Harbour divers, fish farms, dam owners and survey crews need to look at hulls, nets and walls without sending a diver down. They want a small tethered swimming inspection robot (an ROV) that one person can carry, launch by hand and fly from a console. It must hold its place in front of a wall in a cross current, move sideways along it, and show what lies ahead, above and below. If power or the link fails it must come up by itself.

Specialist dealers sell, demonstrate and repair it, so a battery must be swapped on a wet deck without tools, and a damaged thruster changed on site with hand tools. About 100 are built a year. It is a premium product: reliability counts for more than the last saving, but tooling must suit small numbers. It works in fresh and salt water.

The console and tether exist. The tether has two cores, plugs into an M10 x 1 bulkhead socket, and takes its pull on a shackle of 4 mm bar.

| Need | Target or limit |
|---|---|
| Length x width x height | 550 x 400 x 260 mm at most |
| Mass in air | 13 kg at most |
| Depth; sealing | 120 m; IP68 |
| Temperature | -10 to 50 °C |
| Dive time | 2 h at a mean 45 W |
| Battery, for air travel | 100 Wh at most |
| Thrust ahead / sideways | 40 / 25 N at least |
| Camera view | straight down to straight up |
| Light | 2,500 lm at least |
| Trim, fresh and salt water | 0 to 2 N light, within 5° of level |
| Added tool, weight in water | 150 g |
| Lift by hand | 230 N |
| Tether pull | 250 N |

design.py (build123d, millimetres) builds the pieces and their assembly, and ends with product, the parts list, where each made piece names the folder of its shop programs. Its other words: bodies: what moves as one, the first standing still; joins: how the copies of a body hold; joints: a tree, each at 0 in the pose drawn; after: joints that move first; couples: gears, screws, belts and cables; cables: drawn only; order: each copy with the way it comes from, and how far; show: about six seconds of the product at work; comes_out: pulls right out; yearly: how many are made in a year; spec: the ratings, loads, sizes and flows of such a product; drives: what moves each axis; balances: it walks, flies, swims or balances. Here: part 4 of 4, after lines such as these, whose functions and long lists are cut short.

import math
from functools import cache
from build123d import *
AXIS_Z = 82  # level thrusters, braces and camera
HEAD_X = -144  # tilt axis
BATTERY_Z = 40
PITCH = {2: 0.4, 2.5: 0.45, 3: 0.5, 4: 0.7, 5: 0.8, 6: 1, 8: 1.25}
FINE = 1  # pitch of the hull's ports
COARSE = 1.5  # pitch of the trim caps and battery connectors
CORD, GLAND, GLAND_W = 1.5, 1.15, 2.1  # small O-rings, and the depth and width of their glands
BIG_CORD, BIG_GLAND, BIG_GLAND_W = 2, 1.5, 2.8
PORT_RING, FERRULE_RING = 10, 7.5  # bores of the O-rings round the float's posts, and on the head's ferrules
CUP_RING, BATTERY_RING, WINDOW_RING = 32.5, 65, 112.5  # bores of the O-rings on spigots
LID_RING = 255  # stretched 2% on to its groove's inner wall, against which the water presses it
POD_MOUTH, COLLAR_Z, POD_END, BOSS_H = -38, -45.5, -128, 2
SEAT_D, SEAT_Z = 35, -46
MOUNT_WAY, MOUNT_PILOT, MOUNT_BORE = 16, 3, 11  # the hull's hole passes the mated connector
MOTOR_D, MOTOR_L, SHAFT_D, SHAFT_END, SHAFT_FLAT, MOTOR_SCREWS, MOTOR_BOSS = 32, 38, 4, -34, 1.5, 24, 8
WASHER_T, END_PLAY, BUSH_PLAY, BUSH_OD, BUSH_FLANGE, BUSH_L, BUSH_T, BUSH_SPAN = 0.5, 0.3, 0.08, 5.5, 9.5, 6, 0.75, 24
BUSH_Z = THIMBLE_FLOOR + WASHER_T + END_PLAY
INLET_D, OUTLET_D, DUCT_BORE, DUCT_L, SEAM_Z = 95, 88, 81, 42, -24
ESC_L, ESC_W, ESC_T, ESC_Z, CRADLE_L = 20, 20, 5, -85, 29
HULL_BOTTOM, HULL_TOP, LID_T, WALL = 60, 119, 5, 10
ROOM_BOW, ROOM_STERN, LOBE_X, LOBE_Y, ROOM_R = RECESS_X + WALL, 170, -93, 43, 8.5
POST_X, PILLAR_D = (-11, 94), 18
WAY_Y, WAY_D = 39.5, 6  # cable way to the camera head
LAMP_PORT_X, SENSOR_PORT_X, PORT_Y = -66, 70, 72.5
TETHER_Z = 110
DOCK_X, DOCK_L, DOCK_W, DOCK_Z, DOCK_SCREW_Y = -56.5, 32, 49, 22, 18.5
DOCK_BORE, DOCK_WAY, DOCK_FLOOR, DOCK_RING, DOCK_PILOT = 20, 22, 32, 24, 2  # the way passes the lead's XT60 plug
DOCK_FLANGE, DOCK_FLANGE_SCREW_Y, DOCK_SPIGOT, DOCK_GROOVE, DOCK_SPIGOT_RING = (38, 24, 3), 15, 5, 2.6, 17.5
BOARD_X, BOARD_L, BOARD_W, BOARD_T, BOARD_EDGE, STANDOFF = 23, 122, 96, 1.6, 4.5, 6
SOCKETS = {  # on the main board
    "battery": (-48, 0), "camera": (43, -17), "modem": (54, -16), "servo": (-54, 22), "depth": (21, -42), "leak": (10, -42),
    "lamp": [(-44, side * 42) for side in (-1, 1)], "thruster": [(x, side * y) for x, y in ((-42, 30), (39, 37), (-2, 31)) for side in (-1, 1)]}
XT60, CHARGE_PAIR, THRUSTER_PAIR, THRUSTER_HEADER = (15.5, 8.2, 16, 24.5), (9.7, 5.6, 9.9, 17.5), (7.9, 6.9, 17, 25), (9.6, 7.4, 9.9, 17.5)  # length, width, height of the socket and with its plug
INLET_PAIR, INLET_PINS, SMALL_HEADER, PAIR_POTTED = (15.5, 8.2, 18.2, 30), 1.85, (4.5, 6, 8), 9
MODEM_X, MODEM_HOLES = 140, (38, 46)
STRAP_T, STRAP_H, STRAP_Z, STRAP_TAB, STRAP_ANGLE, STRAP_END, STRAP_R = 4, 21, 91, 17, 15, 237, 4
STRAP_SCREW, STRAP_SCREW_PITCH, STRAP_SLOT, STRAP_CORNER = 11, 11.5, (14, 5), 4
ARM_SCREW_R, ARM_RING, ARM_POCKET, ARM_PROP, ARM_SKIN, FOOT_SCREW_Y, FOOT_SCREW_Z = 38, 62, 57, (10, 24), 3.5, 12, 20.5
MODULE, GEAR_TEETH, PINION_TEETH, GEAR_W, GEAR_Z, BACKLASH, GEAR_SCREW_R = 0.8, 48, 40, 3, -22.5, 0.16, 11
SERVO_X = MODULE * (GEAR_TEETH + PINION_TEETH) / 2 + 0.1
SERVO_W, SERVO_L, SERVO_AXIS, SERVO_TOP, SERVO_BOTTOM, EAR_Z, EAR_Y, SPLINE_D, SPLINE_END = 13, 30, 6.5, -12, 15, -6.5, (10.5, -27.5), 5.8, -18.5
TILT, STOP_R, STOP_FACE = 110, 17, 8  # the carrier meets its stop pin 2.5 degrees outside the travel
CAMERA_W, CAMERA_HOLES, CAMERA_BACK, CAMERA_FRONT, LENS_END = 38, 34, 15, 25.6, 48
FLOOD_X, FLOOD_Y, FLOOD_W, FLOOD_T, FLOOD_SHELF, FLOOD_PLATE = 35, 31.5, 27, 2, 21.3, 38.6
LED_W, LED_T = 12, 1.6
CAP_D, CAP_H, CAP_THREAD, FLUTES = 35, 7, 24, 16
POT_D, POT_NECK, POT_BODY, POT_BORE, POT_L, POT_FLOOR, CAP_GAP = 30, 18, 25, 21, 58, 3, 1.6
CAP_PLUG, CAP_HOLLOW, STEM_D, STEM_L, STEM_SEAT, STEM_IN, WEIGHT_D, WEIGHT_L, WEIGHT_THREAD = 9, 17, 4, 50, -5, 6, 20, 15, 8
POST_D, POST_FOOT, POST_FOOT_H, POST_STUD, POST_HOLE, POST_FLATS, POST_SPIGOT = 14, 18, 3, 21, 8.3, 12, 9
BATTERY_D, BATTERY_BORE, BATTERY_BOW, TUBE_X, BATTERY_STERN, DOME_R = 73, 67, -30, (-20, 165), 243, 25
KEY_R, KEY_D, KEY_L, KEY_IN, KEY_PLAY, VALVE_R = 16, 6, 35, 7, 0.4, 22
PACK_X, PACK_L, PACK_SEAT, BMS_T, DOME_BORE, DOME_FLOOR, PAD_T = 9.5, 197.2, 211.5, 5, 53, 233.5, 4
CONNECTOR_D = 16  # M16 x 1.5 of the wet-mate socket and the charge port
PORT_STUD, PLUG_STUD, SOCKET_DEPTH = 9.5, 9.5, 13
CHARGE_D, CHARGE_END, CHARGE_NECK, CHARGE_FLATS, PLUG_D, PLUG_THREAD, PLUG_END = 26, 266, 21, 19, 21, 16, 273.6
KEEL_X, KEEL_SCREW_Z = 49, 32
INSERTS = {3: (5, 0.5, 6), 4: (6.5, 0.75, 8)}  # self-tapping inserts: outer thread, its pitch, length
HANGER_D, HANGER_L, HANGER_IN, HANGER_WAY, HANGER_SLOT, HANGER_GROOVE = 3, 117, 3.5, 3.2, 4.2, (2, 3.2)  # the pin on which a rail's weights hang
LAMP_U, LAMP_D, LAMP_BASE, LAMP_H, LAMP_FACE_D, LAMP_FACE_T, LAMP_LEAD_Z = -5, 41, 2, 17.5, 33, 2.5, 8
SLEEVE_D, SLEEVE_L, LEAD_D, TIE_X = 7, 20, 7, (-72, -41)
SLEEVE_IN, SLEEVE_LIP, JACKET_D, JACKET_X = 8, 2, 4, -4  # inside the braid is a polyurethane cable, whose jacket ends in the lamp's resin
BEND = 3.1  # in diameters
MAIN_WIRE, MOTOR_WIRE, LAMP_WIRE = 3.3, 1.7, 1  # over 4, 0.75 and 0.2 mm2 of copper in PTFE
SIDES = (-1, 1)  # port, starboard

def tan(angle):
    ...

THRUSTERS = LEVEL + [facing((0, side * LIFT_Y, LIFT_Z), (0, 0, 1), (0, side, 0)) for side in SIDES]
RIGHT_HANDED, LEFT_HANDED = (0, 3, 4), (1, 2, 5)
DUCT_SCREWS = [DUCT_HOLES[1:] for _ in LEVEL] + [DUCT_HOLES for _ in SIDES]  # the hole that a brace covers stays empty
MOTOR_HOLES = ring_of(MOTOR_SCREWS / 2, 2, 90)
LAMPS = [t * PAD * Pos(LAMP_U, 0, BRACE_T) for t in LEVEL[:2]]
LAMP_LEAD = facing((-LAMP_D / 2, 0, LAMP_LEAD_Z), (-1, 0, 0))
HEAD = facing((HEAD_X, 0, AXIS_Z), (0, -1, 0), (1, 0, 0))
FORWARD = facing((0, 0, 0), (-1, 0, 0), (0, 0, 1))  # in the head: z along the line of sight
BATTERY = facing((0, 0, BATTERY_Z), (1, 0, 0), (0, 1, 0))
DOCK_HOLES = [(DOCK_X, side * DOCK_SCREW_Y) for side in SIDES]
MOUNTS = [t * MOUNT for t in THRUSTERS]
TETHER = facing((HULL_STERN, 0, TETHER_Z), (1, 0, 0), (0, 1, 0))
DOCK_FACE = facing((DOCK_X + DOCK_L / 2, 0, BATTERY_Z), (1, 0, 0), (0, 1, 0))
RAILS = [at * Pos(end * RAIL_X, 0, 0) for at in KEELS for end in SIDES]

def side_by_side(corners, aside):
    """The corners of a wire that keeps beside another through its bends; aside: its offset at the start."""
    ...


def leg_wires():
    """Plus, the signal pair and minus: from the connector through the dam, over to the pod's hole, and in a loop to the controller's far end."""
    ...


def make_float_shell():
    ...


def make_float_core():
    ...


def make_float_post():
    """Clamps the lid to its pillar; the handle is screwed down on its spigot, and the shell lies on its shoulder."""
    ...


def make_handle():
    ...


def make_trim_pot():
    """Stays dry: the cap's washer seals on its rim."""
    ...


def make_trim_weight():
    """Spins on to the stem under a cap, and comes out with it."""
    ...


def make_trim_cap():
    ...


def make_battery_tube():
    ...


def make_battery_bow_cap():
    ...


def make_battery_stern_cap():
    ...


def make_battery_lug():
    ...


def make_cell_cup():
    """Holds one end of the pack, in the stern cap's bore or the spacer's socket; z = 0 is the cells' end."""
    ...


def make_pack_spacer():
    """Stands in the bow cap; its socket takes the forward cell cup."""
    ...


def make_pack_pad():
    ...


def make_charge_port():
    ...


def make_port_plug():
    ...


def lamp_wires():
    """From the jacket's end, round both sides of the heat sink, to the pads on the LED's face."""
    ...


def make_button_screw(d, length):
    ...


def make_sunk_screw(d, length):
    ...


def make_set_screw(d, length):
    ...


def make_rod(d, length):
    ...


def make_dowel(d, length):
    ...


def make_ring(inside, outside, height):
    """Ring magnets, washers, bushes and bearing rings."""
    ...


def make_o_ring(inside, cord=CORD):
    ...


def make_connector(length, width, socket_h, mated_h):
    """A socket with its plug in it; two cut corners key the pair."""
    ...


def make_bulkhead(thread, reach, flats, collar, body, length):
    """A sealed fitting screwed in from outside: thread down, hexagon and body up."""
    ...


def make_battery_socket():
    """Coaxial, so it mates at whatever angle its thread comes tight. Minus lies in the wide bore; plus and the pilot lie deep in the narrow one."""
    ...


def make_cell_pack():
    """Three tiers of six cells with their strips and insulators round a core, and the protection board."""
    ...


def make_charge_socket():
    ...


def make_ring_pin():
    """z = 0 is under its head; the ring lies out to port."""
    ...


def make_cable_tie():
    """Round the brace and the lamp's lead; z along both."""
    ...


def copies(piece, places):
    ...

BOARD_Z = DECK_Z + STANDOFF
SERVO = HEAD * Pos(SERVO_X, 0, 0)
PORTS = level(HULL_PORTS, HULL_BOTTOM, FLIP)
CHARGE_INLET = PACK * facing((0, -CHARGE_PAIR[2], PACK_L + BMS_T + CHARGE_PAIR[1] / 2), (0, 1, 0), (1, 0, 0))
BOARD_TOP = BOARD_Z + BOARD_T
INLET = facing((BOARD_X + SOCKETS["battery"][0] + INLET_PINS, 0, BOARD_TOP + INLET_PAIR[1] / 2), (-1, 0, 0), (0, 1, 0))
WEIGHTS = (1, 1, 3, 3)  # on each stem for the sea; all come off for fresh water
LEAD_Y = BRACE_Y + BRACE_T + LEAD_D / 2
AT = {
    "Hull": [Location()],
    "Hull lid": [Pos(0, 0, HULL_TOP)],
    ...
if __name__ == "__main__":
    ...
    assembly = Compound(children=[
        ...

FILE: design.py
        *copies(make_sunk_screw(2, 20), AT["Small lamp screw"]),  # Small lamp screw
        *copies(make_cable_tie(), AT["Cable tie"]),  # Cable tie
        *copies(make_float_post(), AT["Float post"]),  # Float post
        *copies(make_o_ring(PORT_RING), AT["Post O-ring"]),  # Post O-ring
        *copies(make_float_core(), AT["Float core"]),  # Float core
        *copies(make_float_shell(), AT["Float shell"]),  # Float shell
        *copies(make_trim_pot(), AT["Trim pot"]),  # Trim pot
        *copies(make_rod(STEM_D, STEM_L), AT["Trim stem"]),  # Trim stem
        *copies(make_trim_weight(), AT["Trim weight"]),  # Trim weight
        *copies(make_ring(CAP_THREAD - 2, POT_D, 2), AT["Cap washer"]),  # Cap washer
        *copies(make_trim_cap(), AT["Trim cap"]),  # Trim cap
        *copies(make_handle(), AT["Handle"]),  # Handle
        *copies(make_button_screw(5, 16), AT["Handle screw"]),  # Handle screw
        *copies(make_battery_tube(), AT["Battery tube"]),  # Battery tube
        *copies(make_battery_bow_cap(), AT["Battery bow cap"]),  # Battery bow cap
        *copies(make_battery_stern_cap(), AT["Battery stern cap"]),  # Battery stern cap
        *copies(make_o_ring(BATTERY_RING), AT["Battery O-ring"]),  # Battery O-ring
        *copies(make_set_screw(3, 4), AT["Cap set screw"]),  # Cap set screw
        *copies(make_dowel(KEY_D, KEY_L), AT["Battery key"]),  # Battery key
        *copies(make_bulkhead(8, 7, 13, 4, 11, 8), AT["Relief valve"]),  # Relief valve
        *copies(make_battery_socket(), AT["Battery socket"]),  # Battery socket
        *copies(make_pack_spacer(), AT["Pack spacer"]),  # Pack spacer
        *copies(make_cell_cup(), AT["Cell cup"]),  # Cell cup
        *copies(make_cell_pack(), AT["Cell pack"]),  # Cell pack
        *copies(make_connector(*XT60), AT["Pack connector"]),  # Pack connector
        *copies(make_connector(*CHARGE_PAIR), AT["Charge connector"]),  # Charge connector
        *copies(make_pack_pad(), AT["Pack pad"]),  # Pack pad
        *copies(make_charge_port(), AT["Charge port"]),  # Charge port
        *copies(make_o_ring(CONNECTOR_D), AT["Charge O-ring"]),  # Charge O-ring
        *copies(make_charge_socket(), AT["Charge socket"]),  # Charge socket
        *copies(make_port_plug(), AT["Port plug"]),  # Port plug
        *copies(make_battery_lug(), AT["Battery lug"]),  # Battery lug
        *copies(make_ring_pin(), AT["Ring pin"]),  # Ring pin
    ])


# ---- The product
ALLOY, SHEET, A4, ACETAL = "aluminium 6061-T6", "aluminium 5052-H32", "stainless steel 316", "acetal (POM)"
BLACK, BRIGHT, NYLON = "#1b1c20 anodised aluminium", "aluminium", "#55575d plastic"
FOAM = "#26272b plastic"
FOAM_DENSITY = 200  # kg/m3
FOAM_GRADE = f"rigid closed-cell buoyancy foam, {FOAM_DENSITY} kg/m3, rated for 190 m, crushing over 30 bar"


def thread(male, d, start, end, pitch=None):
    """A thread along z, or between two points."""
    start, end = (p if isinstance(p, tuple) else (0, 0, p) for p in (start, end))
    return {"male": male, "d": d, "pitch": pitch or PITCH[d], "from": start, "to": end}


def made(name, material, finish, *threads, **more):
    return {name: {"folder": name.lower().replace(" ", "_"), "material": material, "finish": finish, **({"threads": threads} if threads else {}), **more}}


def unit(name, sold_as, material, finish, grams, *threads, **more):
    return {name: {"bought": sold_as, "material": material, "finish": finish, "grams": grams, **({"threads": threads} if threads else {}), **more}}


def stainless(sold_as, *names):
    return {name: {"bought": sold_as, "material": A4, "finish": "stainless steel"} for name in names}


def insert(name, d, grams):
    outside, pitch, length = INSERTS[d]
    return unit(name, f"self-tapping threaded insert M{d}, {outside} x {length}, A4", A4, "stainless steel", grams, thread(True, outside, 0, -length, -pitch), thread(False, d, 0, -length))


def o_rings(inside, cord, *names):
    return {name: {"bought": f"ORING {inside}x{cord}", "material": "rubber NBR", "finish": "black rubber"} for name in names}


MOTOR = "brushless torque motor 32 x 38, 14 poles, Hall sensors, ball bearings, 19.2 V, 3300 rpm; 0.12 N m in a water-cooled seat, 0.25 N m and 150 W at peak"
COAX = "coaxial, 2 poles of 40 A and a pilot contact that makes last"
TILT_SERVO = "digital servo 30 x 13 with potentiometer, steel gears, 270 deg, 5 V, 0.6 N m"
CHARGE_TOP = CHARGE_END - BATTERY_STERN
PIECES = {
    **made("Hull", ALLOY, BLACK, *[thread(False, 8, (x, 0, HULL_TOP), (x, 0, HULL_TOP - 14)) for x in POST_X]),
    **made("Hull lid", ALLOY, BLACK),
    **made("Thruster mount", ALLOY, "#2b2c31 anodised aluminium"),
    **made("Thruster pod", ALLOY, "#2b2c31 anodised aluminium", thread(False, 5, POD_END, POD_END + 8)),
    **made("Controller cradle", "PA12", NYLON),
    **made("Motor plate", ALLOY, BRIGHT),
    **made("Magnet hub", ALLOY, BRIGHT),
    **made("Barrier cup", ACETAL, "black plastic"),
    **made("Right propeller", "PA12", "#36373c plastic"),
    **made("Left propeller", "PA12", "#36373c plastic"),
    **made("Backing ring", "stainless steel 430", "stainless steel"),
    **made("Propeller quill", "PVC", "dark grey plastic"),
    **made("Duct inlet", "PA6-GF30", NYLON),
    **made("Duct outlet", "PA6-GF30", NYLON),
    **made("Nose stud", ALLOY, BRIGHT, thread(True, 5, 1.6, 6.8)),
    **made("Camera window", "acrylic", "clear"),
    **made("Camera cheek", ALLOY, BLACK),
    **made("Tilt axle", ALLOY, BRIGHT),
    **made("Bearing spacer", ALLOY, BRIGHT),
    **made("Camera carrier", ALLOY, BLACK),
    **made("Flood bracket", "aluminium 1050-H14", BLACK),
    **made("Tilt gear", ACETAL, "black plastic"),
    **made("Tilt pinion", ALLOY, BRIGHT),
    **made("Servo bracket", "PA12", "black plastic"),
    **made("Head arm", ACETAL, "#3d3c40 plastic"),
    **made("Head ferrule", ACETAL, "black plastic"),
    **made("Main board", "FR4", "green plastic"),
    **made("Tether strap", ALLOY, BLACK),
    **made("Battery dock", ALLOY, BLACK),
    **made("Battery guide", "HDPE", "black plastic"),
    **made("Skid", SHEET, BLACK),
    **made("Keel block", "foam", FOAM, grade=FOAM_GRADE),
    **made("Keel strip", "foam", FOAM, grade=FOAM_GRADE),
    **made("Belly float", "foam", FOAM, grade=FOAM_GRADE),
    **made("Tool rail", "HDPE", "black plastic"),
    **made("Ballast weight", A4, "#55575d stainless steel"),
    **made("Ballast pin", A4, "stainless steel"),
    **made("Pin knob", A4, "stainless steel"),
    **made("Side brace", ALLOY, BLACK),
    **made("Brace clamp", ALLOY, BLACK),
    **made("Lamp base", ALLOY, BRIGHT),
    **made("Lamp lens", "acrylic", "clear"),
    **made("Lamp face", ALLOY, BLACK),
    **made("Lamp sleeve", "PVC", "#6d7078 plastic"),
    **made("Float post", ALLOY, BLACK, thread(True, 8, -POST_STUD, -5)),
    **made("Float core", "foam", FOAM, grade=FOAM_GRADE),
    **made("Float shell", "ASA", "#1f2229 plastic"),
    **made("Trim pot", "PVC", "dark grey plastic", thread(False, CAP_THREAD, 0, -11.5, COARSE)),
    **made("Trim weight", A4, "stainless steel", thread(False, STEM_D, 0, -WEIGHT_THREAD)),
    **made("Trim cap", ALLOY, "#6f747d anodised aluminium", thread(True, CAP_THREAD, -CAP_PLUG, -2.5, COARSE), thread(False, STEM_D, STEM_SEAT, STEM_SEAT + STEM_IN + 1.1)),
    **made("Handle", A4, "stainless steel"),
    **made("Battery tube", ALLOY, BLACK),
    **made("Battery bow cap", ALLOY, BLACK),
    **made("Battery stern cap", ALLOY, BLACK, thread(False, CONNECTOR_D, BATTERY_STERN, DOME_FLOOR, COARSE)),
    **made("Pack spacer", "PA12", NYLON),
    **made("Cell cup", "PA12", NYLON),
    **made("Pack pad", "foam", "black foam"),
    **made("Charge port", ALLOY, BRIGHT, thread(True, CONNECTOR_D, -PORT_STUD, -3.5, COARSE), thread(False, PLUG_THREAD, CHARGE_TOP - GLAND, CHARGE_TOP - PLUG_STUD - 1, COARSE)),
    **made("Port plug", ACETAL, "black plastic", thread(True, PLUG_THREAD, -PLUG_STUD, -3.5, COARSE)),
    **made("Battery lug", ALLOY, BLACK),
    **stainless("ISO4762 M2x20", "Camera screw"),
    **stainless("ISO4762 M2.5x6", "Pinion screw"),
    **stainless("ISO4762 M2.5x10", "Cup screw"),
    **stainless("ISO4762 M3x6", "Motor screw"),
    **stainless("ISO4762 M3x8", "Bracket screw", "Plug screw"),
    **stainless("ISO4762 M4x10", "Mount screw"),
    **stainless("ISO4762 M4x12", "Anode screw"),
    **stainless("ISO4762 M4x16", "Foot screw"),
    **stainless("ISO4762 M4x20", "Rail screw"),
    **stainless("ISO4762 M5x40", "Keel bolt"),
    **stainless("ISO7380 M3x4", "Pinch screw"),
    **stainless("ISO7380 M3x6", "Board screw", "Clamp screw"),
    **stainless("ISO7380 M4x10", "Strap screw"),
    **stainless("ISO7380 M3x10", "Lid screw"),
    **stainless("ISO7380 M3x8", "Keel nose screw"),
    **stainless("ISO7380 M5x16", "Handle screw"),
    **stainless("ISO10642 M2x6", "Face screw"),
    **stainless("ISO10642 M2.5x8", "Gear screw"),
    **stainless("ISO10642 M2x20", "Small lamp screw"),
    **stainless("ISO10642 M3x20", "Lamp screw"),
    **stainless("ISO10642 M3x18", "Arm screw"),
    **stainless("ISO10642 M4x12", "Axle screw"),
    **stainless("TAPPING 2.2x9.5", "Servo screw"),
    **stainless("TAPPING 2.2x19", "Duct screw"),
    **stainless("ISO4026 M2.5x3", "Pinion set screw"),
    **stainless("ISO4026 M3x4", "Cap set screw"),
    **stainless("ISO4026 M3x6", "Hub set screw"),
    **stainless("ISO4026 M3x20", "Rail foot screw"),
    **stainless("ROD M4x50", "Trim stem"),
    **stainless("ISO7089 M4", "Foot washer", "Rail washer"),
    **stainless("ISO7089 M5", "Keel washer"),
    **stainless("ISO2338 3x8", "Stop pin"),
    **stainless("ISO2338 4x35", "Propeller pin"),
    **stainless("ISO2338 6x35", "Battery key"),
    **o_rings(MOUNT_WAY, CORD, "Mount O-ring"),
    **o_rings(PORT_RING, CORD, "Post O-ring"),
    **o_rings(FERRULE_RING, CORD, "Foot O-ring"),
    **o_rings(DOCK_RING, CORD, "Dock O-ring"),
    **o_rings(DOCK_SPIGOT_RING, CORD, "Plug O-ring"),
    **o_rings(CONNECTOR_D, CORD, "Charge O-ring"),
    **o_rings(CUP_RING, CORD, "Cup O-ring"),
    **o_rings(BATTERY_RING, CORD, "Battery O-ring"),
    **o_rings(ARM_RING, BIG_CORD, "Arm O-ring"),
    **o_rings(WINDOW_RING, BIG_CORD, "Window O-ring"),
    **unit("Lid seal", f"O-ring {LID_RING} x {BIG_CORD}, NBR 70", "rubber NBR", "black rubber", 3),
    **unit("Pad screw", "countersunk thread-forming screw 2.5 x 8 for plastics, cross recess, A4", A4, "stainless steel", 0.3, thread(True, 2.5, -1.3, -8, -1.1)),
    "Tilt bearing inner ring": {"bought": "BEARING 688"},
    "Tilt bearing outer ring": {"bought": "BEARING 688"},
    **unit("Cap washer", "flat rubber washer 22 x 30 x 2, EPDM", "rubber EPDM", "black rubber", 0.8),
    **unit("Keel sleeve", "spacer sleeve 5.3 x 8 x 30, A4", A4, "stainless steel", 6.8),
    **unit("Rail sleeve", "spacer sleeve 4.3 x 6 x 9, A4", A4, "stainless steel", 1),
    **insert("Guide insert", 4, 1.1),
    **insert("Nose insert", 3, 0.5),
    **unit("Lamp potting", "clear polyurethane potting resin", "polyurethane", "clear", 2.7),
    **unit("Leg dam", "cable gland sealing insert 7.4 x 3, three holes 1.5, silicone", "silicone", "black rubber", 0.15),
    **unit("Leg potting", "marine epoxy potting resin", "epoxy", "black plastic", 0.5),
    **unit("Rotor potting", "thin marine epoxy casting resin", "epoxy", "black plastic", 1.5),
    **unit("Foot sleeve", "spacer sleeve 4.3 x 6 x 8, A4", A4, "stainless steel", 0.9),
    **unit("Anode", "zinc button anode 22 x 10 for an M4 screw", "zinc", "#55575d paint", 17),
    **unit("Thrust washer", "shim ring DIN 988 4 x 8 x 0.5, A4", A4, "stainless steel", 0.15),
    **unit("Propeller bush", "flanged plain bush 4 x 5.5 x 6, flange 9.5, low-swell plastic for use under water", "acetal with PTFE", "dark grey plastic", 0.15),
    **unit("Standoff", "hexagon board pillar M3, 6 high, with stud, brass", "brass", "brass", 1.4, thread(True, 3, -0.75, -6), thread(False, 3, STANDOFF, 1)),
    **unit("Motor stator", MOTOR, "steel", "blackened steel", 98, *[thread(False, 3, (x, y, 0), (x, y, -4.5)) for x, y in MOTOR_HOLES]),
    **unit("Motor rotor", MOTOR, "steel", "steel", 52),
    **unit("Driver magnet", "ring magnet 25 x 19 x 10, neodymium, 8 poles outside", "neodymium", "nickel", 15.5),
    **unit("Follower magnet", "ring magnet 35 x 29.6 x 10, neodymium, 8 poles inside, epoxy encapsulated", "neodymium", "black plastic", 20),
    **unit("Speed controller", "brushless speed controller, reversing, 26 V 15 A, Hall inputs", "FR4", "blue plastic", 5),
    **unit("Servo case", TILT_SERVO, "aluminium", "black paint", 24),
    **unit("Servo output", TILT_SERVO, "steel", "steel", 2, thread(False, 2.5, SPLINE_END, SPLINE_END + 6)),
    **unit("Camera module", "network camera module 38 x 38, 4K, H.265 encoder, M12 lens, 5 V 3 W", "FR4", "black plastic", 32),
    **unit("LED module", "LED module 12 x 12 on a metal-core board with current regulator and thermal fold-back, 18 to 22 V, 7 W, 1000 lm", "aluminium", "#f2e9b0 plastic", 1),
    **unit("Tether modem", "two-wire Ethernet modem with serial port, 5 V 2 W", "FR4", "blue plastic", 25),
    **unit("Desiccant pack", "silica gel desiccant pack 3 g", "silica gel", "white plastic", 3),
    **unit("Leak probe", "leak sensor probe with sponge tip", "FR4", "yellow plastic", 1),
    **unit("Lamp connector", "underwater bulkhead connector M8 x 1 with face seal and mated plug, 2 pins, 3 A", A4, "black rubber", 18, thread(True, 8, 0, -7, FINE)),
    **unit("Depth sensor", "depth and temperature sensor 30 bar, I2C, M8 x 1 with face seal", A4, "blackened steel", 10, thread(True, 8, 0, -7, FINE)),
    **unit("Test plug", "vacuum test and vent plug M8 x 1 with face seal", A4, "blackened steel", 8, thread(True, 8, 0, -7, FINE)),
    **unit("Tether socket", "underwater bulkhead connector M10 x 1 with face seal, 2 pins, for the tether", A4, "blackened steel", 25, thread(True, 10, 0, -8, FINE)),
    **unit("Dock plug", f"wet-mate flanged plug, spigot 20, {COAX}, on a 4 mm2 lead with an XT60 plug", A4, "black rubber", 28),
    **unit("Battery socket", f"wet-mate bulkhead socket M16 x 1.5 with face seal, {COAX}, sunk in a rubber insert that gives 0.5 each way", A4, "black rubber", 22,
           thread(True, CONNECTOR_D, 0, -10, COARSE)),
    **unit("Relief valve", "underwater pressure relief valve M8 x 1 with face seal, opens outward at 0.7 bar", A4, "stainless steel", 9, thread(True, 8, 0, -7, FINE)),
    **unit("Battery inlet", "right-angle board connector XT60PW with mated plug, keyed, 2 poles, 30 A", "PA6", "yellow plastic", 8),
    **unit("Pack connector", "connector XT60I with mated plug, keyed, 2 poles of 30 A and a signal pin", "PA6", "yellow plastic", 7),
    **unit("Charge connector", "right-angle board connector Micro-Fit with mated plug, keyed and latching, 2 pins, 8.5 A", "PA6", "black plastic", 0.9),
    **unit("Thruster connector", "wire connector Micro-Fit with mated plug, keyed and latching, 4 pins, 8.5 A", "PA6", "black plastic", 1.6),
    **unit("Thruster header", "board connector Micro-Fit with mated plug, keyed and latching, 4 pins, 8.5 A", "PA6", "black plastic", 1.4),
    **unit("Two-pin header", "board connector PH with mated plug, keyed, 2 pins, 2 A", "PA6", "white plastic", 0.2),
    **unit("Three-pin header", "board connector PH with mated plug, keyed, 3 pins, 2 A", "PA6", "white plastic", 0.3),
    **unit("Four-pin header", "board connector PH with mated plug, keyed, 4 pins, 2 A", "PA6", "white plastic", 0.4),
    **unit("Eight-pin header", "board connector PH with mated plug, keyed, 8 pins, 2 A", "PA6", "white plastic", 0.7),
    **unit("Nine-pin header", "board connector PH with mated plug, keyed, 9 pins, 2 A", "PA6", "white plastic", 0.8),
    **unit("Cell pack", "LiFePO4 battery pack 6S3P 18650, 19.2 V 4.8 Ah, 92 Wh, with thermistor and a protection board that blocks charging below 0 deg C and whose output is off until its enable input is tied to minus", "lithium cells", "blue plastic", 790),
    **unit("Charge socket", "DC panel socket 5.5 x 2.1, M8 x 1, 5 A", "brass", "nickel", 4, thread(True, 8, 0, -6, FINE)),
    **unit("Ring pin", "detent pin 5 x 10 with ring, stainless", A4, "stainless steel", 5),
    **unit("Cable tie", "cable tie 2.5 x 100, nylon", "PA6", "#8a8d94 plastic", 0.2, flexible=True),
}


def named(piece, *numbers):
    """The copies of a piece by their numbers from 0, or all of them."""
    return [f"{piece}-{k + 1}" for k in numbers or range(len(AT[piece]))]


def share(piece, k, of=6):
    """The copies of a piece that belong to the k-th of several like groups."""
    each = len(AT[piece]) // of
    return named(piece, *range(k * each, (k + 1) * each))


def uneven_share(piece, k, counts):
    """The same for groups that have so many copies each."""
    return named(piece)[sum(counts[:k]):sum(counts[:k + 1])]


def propeller_of(k):
    return named("Right propeller", RIGHT_HANDED.index(k)) if k in RIGHT_HANDED else named("Left propeller", LEFT_HANDED.index(k))


def point(frame, x=0, y=0, z=0):
    return [round(v, 3) for v in (frame * Pos(x, y, z)).position]


def heading(frame, x=0, y=0, z=1):
    return [round(v, 6) for v in ((frame * Pos(x, y, z)).position - frame.position).normalized()]


def put(names, way=None, travel=30):
    return {"put": names, **({"from": way, "travel": travel} if way else {})}


def drive_in(names, travel=30, way=1):
    """Steps that bring each copy in along its own axis; those that share one go together."""
    steps = {}
    for name in names:
        piece, _, number = name.rpartition("-")
        steps.setdefault(tuple(heading(AT[piece][int(number) - 1], z=way)), []).append(name)
    return [put(group, list(axis), travel) for axis, group in steps.items()]


def group(name, *steps):
    return {"group": name, "steps": list(steps)}


ABOVE, BELOW, AHEAD, ASTERN, PORT, STARBOARD = [0, 0, 1], [0, 0, -1], [-1, 0, 0], [1, 0, 0], [0, -1, 0], [0, 1, 0]
AXES = ["bow port thruster", "bow starboard thruster", "stern port thruster", "stern starboard thruster", "port vertical thruster", "starboard vertical thruster"]
ROTOR = ["Motor rotor", "Magnet hub", "Hub set screw", "Driver magnet", "Backing ring", "Follower magnet", "Rotor potting", "Propeller quill", "Propeller bush"]
BATTERY_PIECES = ["Battery tube", "Battery bow cap", "Battery stern cap", "Battery O-ring", "Battery socket", "Pack spacer", "Cell cup", "Cell pack", "Pack pad",
                  "Charge port", "Charge O-ring", "Charge socket", "Port plug", "Battery lug", "Cap set screw", "Battery key", "Relief valve", "Pack connector", "Charge connector"]
HEADERS = [name for piece in ("Battery inlet", "Thruster header", "Two-pin header", "Three-pin header", "Four-pin header", "Eight-pin header", "Nine-pin header") for name in named(piece)]
GUIDE_BOLTS = named("Keel bolt")[len(DOCK_HOLES):]


def thruster_steps(k):
    """A sealed unit with its mount and connector, which is changed from outside by four screws."""
    own, out, back, inboard = lambda piece: share(piece, k), heading(THRUSTERS[k]), heading(THRUSTERS[k], z=-1), heading(MOUNTS[k], z=-1)
    return [
        group(f"housing {k + 1}", put(own("Thruster pod")), put(own("Thruster mount"), inboard)),
        group(f"controller {k + 1}", put(own("Controller cradle")), put(own("Speed controller"), out)),
        group(f"motor {k + 1}", put(own("Motor stator") + own("Motor rotor")), put(own("Motor plate"), out), put(own("Motor screw"), out), put(own("Magnet hub"), out),
              *drive_in(own("Hub set screw")), put(own("Driver magnet"), out), put([f"@controller {k + 1}"], back)),
        group(f"cup {k + 1}", put(own("Barrier cup")), put(own("Cup O-ring"), back, 10), put(own("Propeller pin"), out)),
        group(f"quill {k + 1}", put(own("Propeller quill")), put(own("Propeller bush")[:1], back)),
        group(f"follower {k + 1}", put(own("Backing ring")), put(own("Follower magnet"), back)),
        group(f"propeller {k + 1}", put(propeller_of(k)), put([f"@quill {k + 1}"], back), put(own("Propeller bush")[1:], out), put([f"@follower {k + 1}"], back),
              {"put": own("Rotor potting"), "in_place": "poured"}),
        group(AXES[k], put([f"@housing {k + 1}"]), *(drive_in(named("Nose stud", k), way=-1) if k < 4 else []), put([f"@motor {k + 1}"], out, 80),
              put([f"@cup {k + 1}"], out, 35), put(own("Duct inlet"), out, 55), put(own("Cup screw"), out, 50),
              put(own("Leg dam"), inboard), put(own("Thruster connector"), inboard), {"put": own("Leg potting"), "in_place": "poured"},
              put(own("Mount O-ring"), inboard), put(own("Thrust washer")[:1], out),
              put([f"@propeller {k + 1}"], out, 45), put(own("Thrust washer")[1:], out), put(own("Duct outlet"), out, 40),
              put(uneven_share("Duct screw", k, [len(holes) for holes in DUCT_SCREWS]), back)),
    ]


def washered(screw, *rings):
    """A screw with its washer, and any sleeve, on it, as a group that goes by the screw's name."""
    piece, _, number = screw.rpartition("-")
    return group(f"{screw} with washer", put([screw]), *[put([ring], heading(AT[piece][int(number) - 1], z=-1), 45) for ring in rings])


def rail_steps(k):
    own = lambda piece: share(piece, k, len(RAILS))
    return [group(f"pin {k + 1}", put(own("Ballast pin")), *drive_in(own("Pin knob"), 10)),
            group(f"rail {k + 1}", put(own("Tool rail")), put(own("Ballast weight"), BELOW), put([f"@pin {k + 1}"], heading(AT["Ballast pin"][k]), HANGER_L + 5), put(own("Rail foot screw"), BELOW))]


def trim_steps(k):
    weights = uneven_share("Trim weight", k, WEIGHTS)
    return group(f"trim {k + 1}", put(named("Trim cap", k)), put(named("Cap washer", k), BELOW), put(named("Trim stem", k), BELOW), *[put([name], BELOW, 50) for name in weights])


def arm_steps(k):
    own = lambda piece: share(piece, k, 2)
    return [group(f"ferrule {k + 1}", put(own("Head ferrule")), put(own("Foot O-ring")[:1], ASTERN, 10), put(own("Foot O-ring")[1:], AHEAD, 10)),
            group(f"arm {k + 1}", put(own("Head arm")), *drive_in(own("Arm O-ring"), 10, -1), put(own("Foot sleeve"), ASTERN), put([f"@ferrule {k + 1}"], ASTERN))]


def lamp_steps(k):
    own, out = lambda piece: share(piece, k, 2), heading(LAMPS[k])
    return [group(f"lamp {k + 1}", put(own("Lamp base")), *drive_in(named("LED module", k + 1), 15), put(own("Lamp lens"), out), *drive_in(own("Lamp sleeve")),
                  {"put": own("Lamp potting"), "in_place": "poured"}, put(own("Lamp face"), out), put(own("Face screw"), out)),
            put([f"@lamp {k + 1}"], out), put(own("Lamp screw") + own("Small lamp screw"), out)]


# Threads in metal get a medium thread lock, or silicone in the lamps, whose acrylic it would craze; plugs and caps are greased, and their seals hold them.
# Mount screws take 2 N m, keel bolts 3.5 and rail screws 1.5. Stainless threads in wet aluminium are sealed by the thread lock; the anode's screw goes in bare, and bonds it to the hull.
# The head's leads pass the ferrules with bare contacts, which are then latched into their keyed plugs. Heat paste goes on the axle's ends, round the spacer and under the flood bracket.
# The servo's lead lies flat on the starboard cheek, in a bead of neutral silicone, until it is outside the camera's swing.
ORDER = [
    *[step for k in range(6) for step in thruster_steps(k)],
    group("axle", put(["Tilt axle-1"]), put(named("Tilt bearing inner ring", 0) + named("Tilt bearing outer ring", 0), PORT), put(["Bearing spacer-1"], STARBOARD, 50),
          put(named("Tilt bearing inner ring", 1) + named("Tilt bearing outer ring", 1), STARBOARD)),
    group("carrier", put(["Camera carrier-1"]), put(["@axle"], STARBOARD, 60), put(["Tilt gear-1"], STARBOARD), put(named("Gear screw"), STARBOARD),
          put(["Flood bracket-1"], AHEAD), put(["Camera module-1"], AHEAD), put(named("Camera screw"), AHEAD), put(["LED module-1"], AHEAD)),
    group("starboard cheek", put(["Camera cheek-2"]), put(["Window O-ring-2"], PORT, 10)),
    *arm_steps(0), *arm_steps(1),
    group("head", put(["Camera cheek-1"]), put(["Window O-ring-1"], STARBOARD, 10), put(named("Stop pin"), STARBOARD), put(["Servo bracket-1"], STARBOARD),
          put(named("Bracket screw"), STARBOARD, 45), put(["Servo case-1", "Servo output-1"], STARBOARD, 35), put(named("Servo screw"), STARBOARD), put(["@carrier"], STARBOARD, 60),
          put(["Tilt pinion-1"], STARBOARD), put(["Pinion screw-1"], STARBOARD), *drive_in(["Pinion set screw-1"], 15), put(["Camera window-1"], STARBOARD, 60), put(["@starboard cheek"], STARBOARD),
          *drive_in(named("Axle screw")), put(["@arm 1"], PORT), put(["@arm 2"], STARBOARD), *drive_in(named("Arm screw"))),
    # The dock plug's XT60 is fed up through the dock ahead of it, and goes on through the hull's floor with the dock.
    group("dock plug", put(["Dock plug-1"]), put(["Plug O-ring-1"], AHEAD, 10)),
    group("dock", put(["Battery dock-1"]), put(["@dock plug"], ASTERN), put(named("Plug screw"), ASTERN), put(["Dock O-ring-1"], ABOVE, 10)),
    group("main board", put(["Main board-1"]), put(HEADERS, ABOVE)),
    *[trim_steps(k) for k in range(4)],
    group("float", put(["Float core-1"]), put(named("Trim pot"), ABOVE, 65), put(["Float shell-1"], ABOVE, 80), *[put([f"@trim {k + 1}"], ABOVE, 60) for k in range(4)]),
    *map(washered, GUIDE_BOLTS, named("Keel washer"), named("Keel sleeve")), *map(washered, named("Rail screw"), named("Rail washer"), named("Rail sleeve")),
    *map(washered, named("Foot screw"), named("Foot washer")),
    *[group(f"guide {k + 1}", put(named("Battery guide", k)), *drive_in(share("Guide insert", k, 2), 10)) for k in range(2)],
    *[step for k in range(len(RAILS)) for step in rail_steps(k)],
    group("keel block", put(["Keel block-1"]), *drive_in(named("Nose insert"), 10)),
    group("skid", put(["Skid-1"]), put(["@keel block"], ABOVE, 60), put(named("Keel strip"), ABOVE, 60), *drive_in(named("Keel nose screw"), 15)),
    group("bow cap", put(["Battery bow cap-1"]), put(["Battery O-ring-1"], ASTERN, 20), put(["Battery socket-1"], AHEAD), put(["Relief valve-1"], AHEAD), put(["Battery key-1"], AHEAD)),
    group("stern cap", put(["Battery stern cap-1"]), put(["Battery lug-1"], PORT), put(["Battery O-ring-2"], AHEAD, 20), put(["Pack pad-1"], AHEAD, 65), put(["Charge O-ring-1"], ASTERN, 10),
          put(["Charge port-1"], ASTERN), put(["Charge socket-1"], ASTERN, 35), put(["Charge O-ring-2"], ASTERN, 10), put(["Port plug-1"], ASTERN)),
    group("cells", put(["Cell pack-1"]), put(["Cell cup-1"], AHEAD), put(["Cell cup-2"], ASTERN), put(["Pack connector-1"], AHEAD), put(["Charge connector-1"], ASTERN)),
    # Each cap's leads are plugged to the pack while it is still held clear; they lie down in a loop as it goes in.
    group("battery", put(["Battery tube-1"]), put(["@cells"], ASTERN, 200), put(["@stern cap"], ASTERN, 80), *drive_in(share("Cap set screw", 1, 2), 10),
          put(["Pack spacer-1"], AHEAD, 40), put(["@bow cap"], AHEAD), *drive_in(share("Cap set screw", 0, 2), 10)),
    put(["Hull-1"]),
    put(["Depth sensor-1", "Test plug-1"], BELOW), put(["Anode-1"], BELOW), put(["Anode screw-1"], BELOW),
    put(["Tether socket-1"], ASTERN), put(["Tether strap-1"], BELOW, 50), *drive_in(named("Strap screw")),
    put(["@dock"], BELOW), put(named("Keel bolt", 0, 1), BELOW, 50), put(["Belly float-1"], BELOW, 50),
    put(["@guide 1"], BELOW, 60), put(["@guide 2"], BELOW, 60), *[put([f"@{bolt} with washer"], BELOW, 60) for bolt in GUIDE_BOLTS], put(["@skid"], BELOW, 60),
    *[put([f"@rail {k + 1}"], BELOW, 50) for k in range(len(RAILS))], *[put([f"@{screw} with washer"], heading(at)) for screw, at in zip(named("Rail screw"), AT["Rail screw"])],
    put(named("Lamp connector"), BELOW),

    put(["@head"], AHEAD, 50), *[put([f"@{screw} with washer"], AHEAD, 90) for screw in named("Foot screw")],
    *[step for k in (4, 5, 0, 1, 2, 3) for step in (put([f"@{AXES[k]}"], heading(MOUNTS[k]), 65), *drive_in(share("Mount screw", k), 15))],
    put(named("Standoff") + ["Desiccant pack-1", "Leak probe-1"], ABOVE, 60), put(["@main board"], ABOVE, 40), put(["Tether modem-1"], ABOVE, 40), put(named("Board screw"), ABOVE, 40),
    put(["Lid seal-1"], ABOVE), put(["Hull lid-1"], ABOVE, 50), put(named("Lid screw"), ABOVE, 60),
    *[put([name], heading(THRUSTERS[k], z=-1), 10) for name, k in zip(named("Brace clamp"), (0, 2, 3, 1))],
    put(["Side brace-1"], PORT), put(["Side brace-2"], STARBOARD), *drive_in(named("Pad screw")), *drive_in(named("Clamp screw")), *drive_in(named("Pinch screw"), 15),
    *lamp_steps(0), *lamp_steps(1),
    {"put": named("Cable tie"), "in_place": "tied"},
    put(named("Post O-ring"), ABOVE), put(named("Float post"), ABOVE), put(["@float"], ABOVE, 90), put(["Handle-1"], ABOVE), put(named("Handle screw"), ABOVE),
    put(["@battery"], ASTERN, 320), put(["Ring pin-1"], ABOVE, 18),
]


def thruster_joins(k):
    own, propeller = lambda piece: share(piece, k)[0], propeller_of(k)[0]
    return [[own("Thruster mount"), own("Thruster pod"), "weld"],  # TIG, a 2.5 fillet all round, tried under pressure
            [own("Leg dam"), own("Thruster mount"), "press"], [own("Leg potting"), own("Thruster mount"), "glue"], [own("Thruster connector"), own("Leg potting"), "glue"],
            [own("Speed controller"), own("Controller cradle"), "glue"], [own("Controller cradle"), own("Motor stator"), "glue"],  # beads of silicone
            [own("Driver magnet"), own("Magnet hub"), "glue"], [own("Follower magnet"), own("Backing ring"), "glue"],
            [own("Backing ring"), own("Rotor potting"), "glue"], [own("Rotor potting"), propeller, "glue"], [own("Propeller quill"), propeller, "glue"],
            [own("Propeller pin"), own("Barrier cup"), "press"],  # the tail cone bears its other end and shuts it in
            *[[bush, own("Propeller quill"), "press"] for bush in share("Propeller bush", k)],  # sold oversize for an H7 seat, and drawn as fitted
            [own("Follower magnet"), own("Driver magnet"), "magnet"]]  # two rotors that never touch, coupled through the cup's wall until they slip at 0.7 N m


JOINS = [
    *[join for k in range(6) for join in thruster_joins(k)],
    *[[pin, "Camera cheek-1", "press"] for pin in named("Stop pin")],
    *[[ring, "Tilt axle-1", "press"] for ring in named("Tilt bearing inner ring")],
    *[[sleeve, f"Head arm-{k // 2 + 1}", "press"] for k, sleeve in enumerate(named("Foot sleeve"))],
    *[[header, "Main board-1", "solder"] for header in HEADERS],
    ["Battery key-1", "Battery bow cap-1", "press"], ["Pack connector-1", "Cell pack-1", "glue"], ["Charge connector-1", "Cell pack-1", "glue"],
    ["Battery lug-1", "Battery stern cap-1", "weld"],  # TIG, a 2 fillet above and below
    ["LED module-1", "Flood bracket-1", "glue"],
    *[[f"Lamp potting-{k}", f"Lamp base-{k}", "glue"] for k in (1, 2)],
    *[[f"LED module-{k + 1}", f"Lamp base-{k}", "glue"] for k in (1, 2)],
    *[[f"{piece}-{k}", f"Lamp lens-{k}", "glue"] for piece in ("Lamp sleeve", "Lamp potting") for k in (1, 2)],
    *[[foam, "Skid-1", "glue"] for foam in ("Keel block-1", *named("Keel strip"))],
    ["Belly float-1", "Hull-1", "glue"], *[[bush, "Keel block-1", "glue"] for bush in named("Nose insert")],
    *[[knob, pin, "glue"] for knob, pin in zip(named("Pin knob"), named("Ballast pin"))],  # retaining compound
    *[[tie, f"Side brace-{k // 2 + 1}", "tie"] for k, tie in enumerate(named("Cable tie"))],
    ["Desiccant pack-1", "Hull-1", "glue"], ["Leak probe-1", "Hull-1", "glue"],  # adhesive pads that peel off
    ["Float core-1", "Float shell-1", "glue"], *[[pot, "Float core-1", "glue"] for pot in named("Trim pot")],
]

POLES = [(-1, "red plastic"), (1, "black plastic")]
PACK_PLUG = PACK_X + XT60[2] - XT60[3]
CORES = ["red plastic", "white plastic", "black plastic"]
LOOM_Z, LOOM_DETOURS = 114.8, [[(-62, 16), (-40, 16)], [(108, 42), (100, 24)], [(4, 10), (21, 10)]]  # bow, stern, vertical


def run(d, *corners, body="hull"):
    """The points of a lead that runs straight between corners, and bends at each on a little over three diameters."""
    corners = [Vector(*corner) for corner in corners]
    ways = [(b - a).normalized() for a, b in zip(corners, corners[1:])]
    points = [(corners[0], ways[0])]
    for corner, before, after in zip(corners[1:], ways, ways[1:]):
        cut_back = BEND * d * tan(before.get_angle(after) / 2)
        points += [(corner - before * cut_back, before), (corner + after * cut_back, after)]
    return [[body, list(at), list(way)] for at, way in [*points, (corners[-1], ways[-1])]]


def lead(d, finish, *stretches):
    return {"d": d, "finish": finish, "through": [at for stretch in stretches for at in stretch]}


def pair(d, corners, across, body="hull"):
    """Plus and minus side by side."""
    return [lead(d, finish, run(d, *side_by_side(corners, Vector(*across) * side * (d / 2 + 0.15)), body=body)) for side, finish in POLES]


def slack_loops(d, start, end, long, wide):
    """Plus and minus along the battery's axis, each with a flat loop of slack half way."""
    x, near = (start + end) / 2, d / 2 + 0.15
    corners = [(near, 0, start), (near, 0, x), (near, long, x), (near + wide, long, x), (near + wide, -long, x), (near, -long, x), (near, 0, x), (near, 0, end)]
    return [lead(d, finish, run(d, *[point(BATTERY, side * u, v, z) for u, v, z in corners], body="battery")) for side, finish in POLES]


def charge_leads(end, long, wide):
    """Plus and minus from the plug on the protection board to the charge socket, each in a loop that comes back over the plug."""
    near, start, low = MOTOR_WIRE / 2 + 0.15, CHARGE_PAIR[3] - CHARGE_PAIR[2], CHARGE_INLET.position.X
    high = low + CHARGE_PAIR[1]
    corners = [(near, start, low), (near, long, low), (near + wide, long, low), (near + wide, -long, high), (near, -long, high), (near, 0, high), (near, 0, end)]
    return [lead(MOTOR_WIRE, finish, run(MOTOR_WIRE, *[point(BATTERY, side * u, v, z) for u, v, z in corners], body="battery")) for side, finish in POLES]


def pilot_lead(start, end):
    """From the battery's socket to the protection board's enable input, with a turn of slack through the minus lead's loop."""
    near, far = start + 5, end - 5
    corners = [(0, -3, start), (0, -3, near), (0, -22, near), (12, -22, near), (12, 0, near), (12, 0, far), (12, 22, far), (0, 22, far), (0, 3, far), (0, 3, end)]
    return lead(LAMP_WIRE, "white plastic", run(LAMP_WIRE, *[point(BATTERY, *corner) for corner in corners], body="battery"))


def socket(name, k=None, z=BOARD_TOP + SMALL_HEADER[-1]):
    x, y = SOCKETS[name] if k is None else SOCKETS[name][k]
    return BOARD_X + x, y, z


def over_to(at, z, *name):
    """Up from a place to the height z, across, and down into a plug on the main board."""
    return (at[0], at[1], z), socket(*name, z=z), socket(*name)


def thruster_leads(k):
    """The loom from the main board, whose detour lets the connector be drawn out of the hull; the wires in the leg; the motor's phases and Hall lead."""
    start, side, back = PAIR_POTTED - THRUSTER_PAIR[-1], SIDES[k % 2], SEAT_Z - MOTOR_L
    rise = point(MOUNTS[k], z=start - 7)
    loom = [point(MOUNTS[k], z=start), rise, (*rise[:2], LOOM_Z), *[(x, side * y, LOOM_Z) for x, y in LOOM_DETOURS[k // 2]],
            socket("thruster", k, LOOM_Z), socket("thruster", k, BOARD_TOP + THRUSTER_HEADER[-1])]
    across = Vector(*heading(MOUNTS[k])).cross(Vector(*ABOVE))
    to_motor = lambda y: [point(THRUSTERS[k], x, y, z) for x, z in ((10, back), (10, back - 12), (ESC_T / 2, back - 12))]
    return [*[lead(MOTOR_WIRE, finish, run(MOTOR_WIRE, *side_by_side(loom, across * 1.8 * step))) for step, finish in zip((-1, 0, 1), CORES)],
            *[lead(MOTOR_WIRE, finish, run(MOTOR_WIRE, *[point(MOUNTS[k], *at) for at in corners])) for corners, finish in zip(leg_wires(), CORES)],
            *[lead(MOTOR_WIRE, "blue plastic", run(MOTOR_WIRE, *to_motor(y))) for y in (-6, -3, 0)], lead(2.2, "grey plastic", run(2.2, *to_motor(5)))]


def lamp_lead(k, side):
    """The cable runs unbroken from the lamp's resin along the brace, down to the floor in a loop, and up to its moulded plug; from the sleeve on, a braid covers it."""
    out = heading(LAMPS[k] * LAMP_LEAD)
    way = [["hull", point(LAMPS[k] * LAMP_LEAD, z=SLEEVE_L), out],
           *[["hull", [x, side * y, z], [dx, side * dy, dz]] for (x, y, z), (dx, dy, dz) in (
               ((-115, LEAD_Y + 2.5, AXIS_Z), (1, 0, 0)), ((TIE_X[0], LEAD_Y, AXIS_Z), (1, 0, 0.05)), ((-57, LEAD_Y + 1.7, AXIS_Z + 1.5), (1, 0, 0)), ((TIE_X[1], LEAD_Y, AXIS_Z), (1, 0, -0.35)),
               ((-21, 154, 50), (0, -0.5, -1)), ((-41, 119, 13), (-0.55, -0.7, -0.45)), ((-57, 95, 4), (-0.45, -1, 0)), ((LAMP_PORT_X, PORT_Y, HULL_BOTTOM - 32), (0, 0, 1)))]]
    return [lead(JACKET_D, "black rubber", [["hull", point(LAMPS[k], JACKET_X, 0, LAMP_LEAD_Z), out]], way), lead(LEAD_D, "#4d4824 fabric", way)]


def in_head(body, *stations):
    return [[body, point(HEAD, *at), heading(HEAD, *way)] for at, way in stations]


def head_way(side, d, z, *name):
    """From a socket of the main board through the hull's bow wall into an arm of the head."""
    rise = (ROOM_BOW + 4 * d, side * WAY_Y, AXIS_Z)
    return over_to(rise, z, *name)[::-1] + (rise, (HEAD_X + ARM_POCKET / 2, side * WAY_Y, AXIS_Z))


# Rails   19.2 V, 26 A    cell pack, its protection board, battery socket, dock plug, two leads to J1 and the 30 A fuse of the main board, all 4 mm2;
#                         drawing the battery opens the pilot first, and the protection board then switches the vehicle and the socket off
#         19.2 V, 24 A    thruster rail, behind the arming switch Q1 to Q3, which the controller opens on the console's stop or a lost link;
#                         the controller keeps the sum of the six motors under this
#         5 V, 2 A        step-down converter U1: camera, modem, servo
#         3.3 V, 0.1 A    regulator U2: controller, inertial sensor, compass, hull air sensor, depth sensor, leak probe
#         21.9 V, 3 A     charger ashore, charge socket, two leads to the pack's protection board
# Loads   six motors and their Hall sensors: J2 to J7, each behind an 8 A fuse; two 0.75 mm2 wires and a signal pair through the connector in the leg
#         to the speed controller in the pod, 3 A at full speed and 8 A at peak; three 0.75 mm2 phases and a five-core Hall lead on to the motor
#         tilt servo and its potentiometer: a pulse output, a three-core lead through the starboard arm to J8
#         camera and flood LED: J9 and dimmer Q5, one eight-core lead through the port arm that loops round the carrier
#         lamps: dimmers Q6 and Q7, J10 and J11, the hull's two connectors, braided leads
#         depth sensor: I2C, J12; leak probe: an input, J13; tether socket: the modem, whose Ethernet and serial lead goes to J14
#         hull air sensor U6: I2C; a rise in the air's pressure or humidity tells of a leak in the head or in a well that has no probe
CABLES = [
    *slack_loops(MAIN_WIRE, TUBE_X[0], PACK_PLUG, 20.6, 20.6),
    pilot_lead(TUBE_X[0], PACK_PLUG),
    *charge_leads(CHARGE_END - SOCKET_DEPTH - 14, 21, 15),
    *pair(MAIN_WIRE, [point(DOCK_FACE, z=-DOCK_SPIGOT), (DOCK_X, 0, BATTERY_Z), (DOCK_X, 0, HULL_BOTTOM), (ROOM_BOW - 4, 0, INLET.position.Z), point(INLET, z=INLET_PAIR[-1])], PORT),
    *[wire for k in range(6) for wire in thruster_leads(k)],
    *[lead(2, "yellow plastic", run(2, point(PORTS[k], z=-7), *over_to(point(PORTS[k]), 105, "lamp", k))) for k in range(2)],
    *[layer for k, side in enumerate(SIDES) for layer in lamp_lead(k, side)],
    *[lead(LAMP_WIRE, finish, run(LAMP_WIRE, *[point(at, *corner) for corner in corners]))
      for at in LAMPS for corners, (_, finish) in zip(lamp_wires(), POLES)],
    lead(3, "black rubber", run(3, socket("camera"), socket("camera", z=108), (-40, -17, 108), *head_way(-1, 3, 108, "camera")[2:]),
         in_head("hull", ((18.5, -10, 39.5), (0, -1, 0)), ((13, -21, 37.5), (-1, -0.75, -0.4)), ((0.7, -25, 27.3), (-1, 0, -1.05)), ((-12, -23.5, 21.1), (-1, 0.35, 0)),
                 ((-26, 0, 21.4), (0, 1, 0)), ((-20, 18, 21.4), (0.6, 1, 0))),
         in_head("camera", ((-26, 33, 21.5), (-1, 0.2, 0)), ((-39, 21, 21.5), (0, -1, 0)), ((-CAMERA_FRONT - 3, 3, 18.5), (0.8, -0.6, -0.25)))),
    *[lead(1.2, finish, run(1.2, *[point(HEAD * FORWARD, side * x, y, z) for x, y, z in (
        (12, 14, CAMERA_FRONT), (12, 14, 41), (12, FLOOD_Y, 41), (LED_W / 2, FLOOD_Y, FLOOD_X + LED_T))], body="camera")) for side, finish in POLES],
    lead(3, "black rubber", run(3, *head_way(1, 3, 108, "servo")),
         in_head("hull", ((17, 9, -39.5), (-0.6, 1, 0)), ((0, 19, -39), (-1, 0, 0)), ((-19, 0, -38), (0, -1, 0.1)), ((-14, -19, -37.5), (0.7, -1, 0.15)),
                 ((-0.5, -25, -27.4), (1, 0, 1)), ((1.8, -25, -25.1), (1, 0, 1)), ((9.5, -25, -21.9), (1, 0, 0)), ((29, -25, -21.9), (1, 0, 0)),
                 ((47, -20, -9), (0.3, 0.35, 1)), ((50, -11, 2), (0, 1, 0.7)), ((SERVO_X + SERVO_W / 2, -2, 7), (-1, 0.2, 0.1)))),
    lead(2.5, "white plastic", run(2.5, point(PORTS[2], z=-7), *over_to(point(PORTS[2]), 106, "depth"))),
    lead(1.5, "white plastic", run(1.5, point(AT["Leak probe"][0], z=3), *over_to(point(AT["Leak probe"][0]), 103, "leak"))),
    lead(3, "grey plastic", run(3, (MODEM_X - 15, -12, BOARD_Z + BOARD_T + 8), *over_to((MODEM_X - 15, -12), 112, "modem"))),
    lead(2.5, "yellow plastic", run(2.5, point(TETHER, z=-8), (MODEM_X + 12, 0, TETHER_Z), (MODEM_X + 12, 0, BOARD_Z + BOARD_T + 8))),
]

product = {
    "name": "Underwater inspection ROV with six thrusters",
    "yearly": 100,
    "pieces": PIECES,
    "bodies": {
        "hull": ["Hull-1"],
        **{f"{axis} rotor": propeller_of(k) + [name for piece in ROTOR for name in share(piece, k)] for k, axis in enumerate(AXES)},
        "camera": ["Camera carrier-1", "Bearing spacer-1", "Flood bracket-1", "Camera module-1", "LED module-1", "Tilt gear-1", *named("Camera screw"), *named("Gear screw"), *named("Tilt bearing outer ring")],
        "pinion": ["Tilt pinion-1", "Servo output-1", "Pinion screw-1", "Pinion set screw-1"],
        "battery": [name for piece in BATTERY_PIECES for name in named(piece)],
        "ring pin": ["Ring pin-1"],
    },
    "joins": JOINS,
    "joints": [
        *[{"name": axis, "type": "hinge", "on": "hull", "moves": f"{axis} rotor", "at": point(at, z=BUSH_Z + BUSH_SPAN / 2), "axis": heading(at)} for axis, at in zip(AXES, THRUSTERS)],
        {"name": "camera tilt", "type": "hinge", "on": "hull", "moves": "camera", "at": point(HEAD), "axis": STARBOARD, "range": [-TILT, TILT]},
        {"name": "servo", "type": "hinge", "on": "hull", "moves": "pinion", "at": point(SERVO, z=SERVO_TOP), "axis": STARBOARD},
        {"name": "pin lift", "type": "slide", "on": "battery", "moves": "ring pin", "at": point(AT["Ring pin"][0]), "axis": ABOVE, "range": [0, 18], "comes_out": True},
        {"name": "battery slide", "type": "slide", "on": "hull", "moves": "battery", "at": point(BATTERY, z=KEEL_X), "axis": ASTERN, "range": [0, 320], "comes_out": True, "after": {"pin lift": 8}},
    ],
    "couples": [{"follows": "servo", "drive": "camera tilt", "ratio": -GEAR_TEETH / PINION_TEETH, "between": ["Tilt pinion-1", "Tilt gear-1"]}],
    "drives": [
        *[{"joint": axis, "by": share("Motor stator", k) + share("Motor rotor", k), "rated": 0.12, "peak": 0.25, "speed": 3300 * 6} for k, axis in enumerate(AXES)],
        {"joint": "camera tilt", "by": ["Servo case-1", "Servo output-1"], "rated": 0.3, "peak": 0.6, "speed": 60},
    ],
    # It swims about 1.0 N light (0.4 at 120 m), with the eight trim weights in the sea and without them in fresh water.
    # The 24 ballast weights in the rails, 2.2 N in water, stay on in both: they come off for a tool or a heavy float, and level it.
    "balances": True,
    "cables": CABLES,
    "order": ORDER,
    "show": [
        {"move": {AXES[4]: -720, AXES[5]: 720, "camera tilt": -TILT}, "seconds": 2},
        {"light": True, "move": {**dict(zip(AXES, (1080, -1080, 1080, -1080))), "camera tilt": 0}, "seconds": 2},
        {"move": {**dict(zip(AXES, (1800, -360, 1800, -360, 0, 0))), "camera tilt": TILT}, "seconds": 2},
    ],
    "spec": {
        "size": [480.6, 333.2, 229],  # across the braces, without the lamps and their leads
        "grams": 11600, "depth_m": 120, "ip": 68, "celsius": [-10, 50], "use": "outdoor, wet",
        "volts": 19.2, "watts": 45, "run_hours": 2,  # the mean of a dive; 500 W at full thrust
        "loads": [{"on": "Handle-1", "newtons": 230, "way": ABOVE, "at": [sum(POST_X) / 2, 0, 229]},  # snatched out of the water at twice its weight
                  {"on": "Tether strap-1", "newtons": 250, "way": ASTERN, "at": [STRAP_END + STRAP_T, 0, STRAP_Z + STRAP_SLOT[0] / 2 + 1]}],  # hauled in by the tether
        "flows": [{"of": "water", "in": point(at, -32, 0, -DUCT_L + 1), "out": point(at, -32, 0, -1), "bore": 10} for at in THRUSTERS[::4]],
    },
}
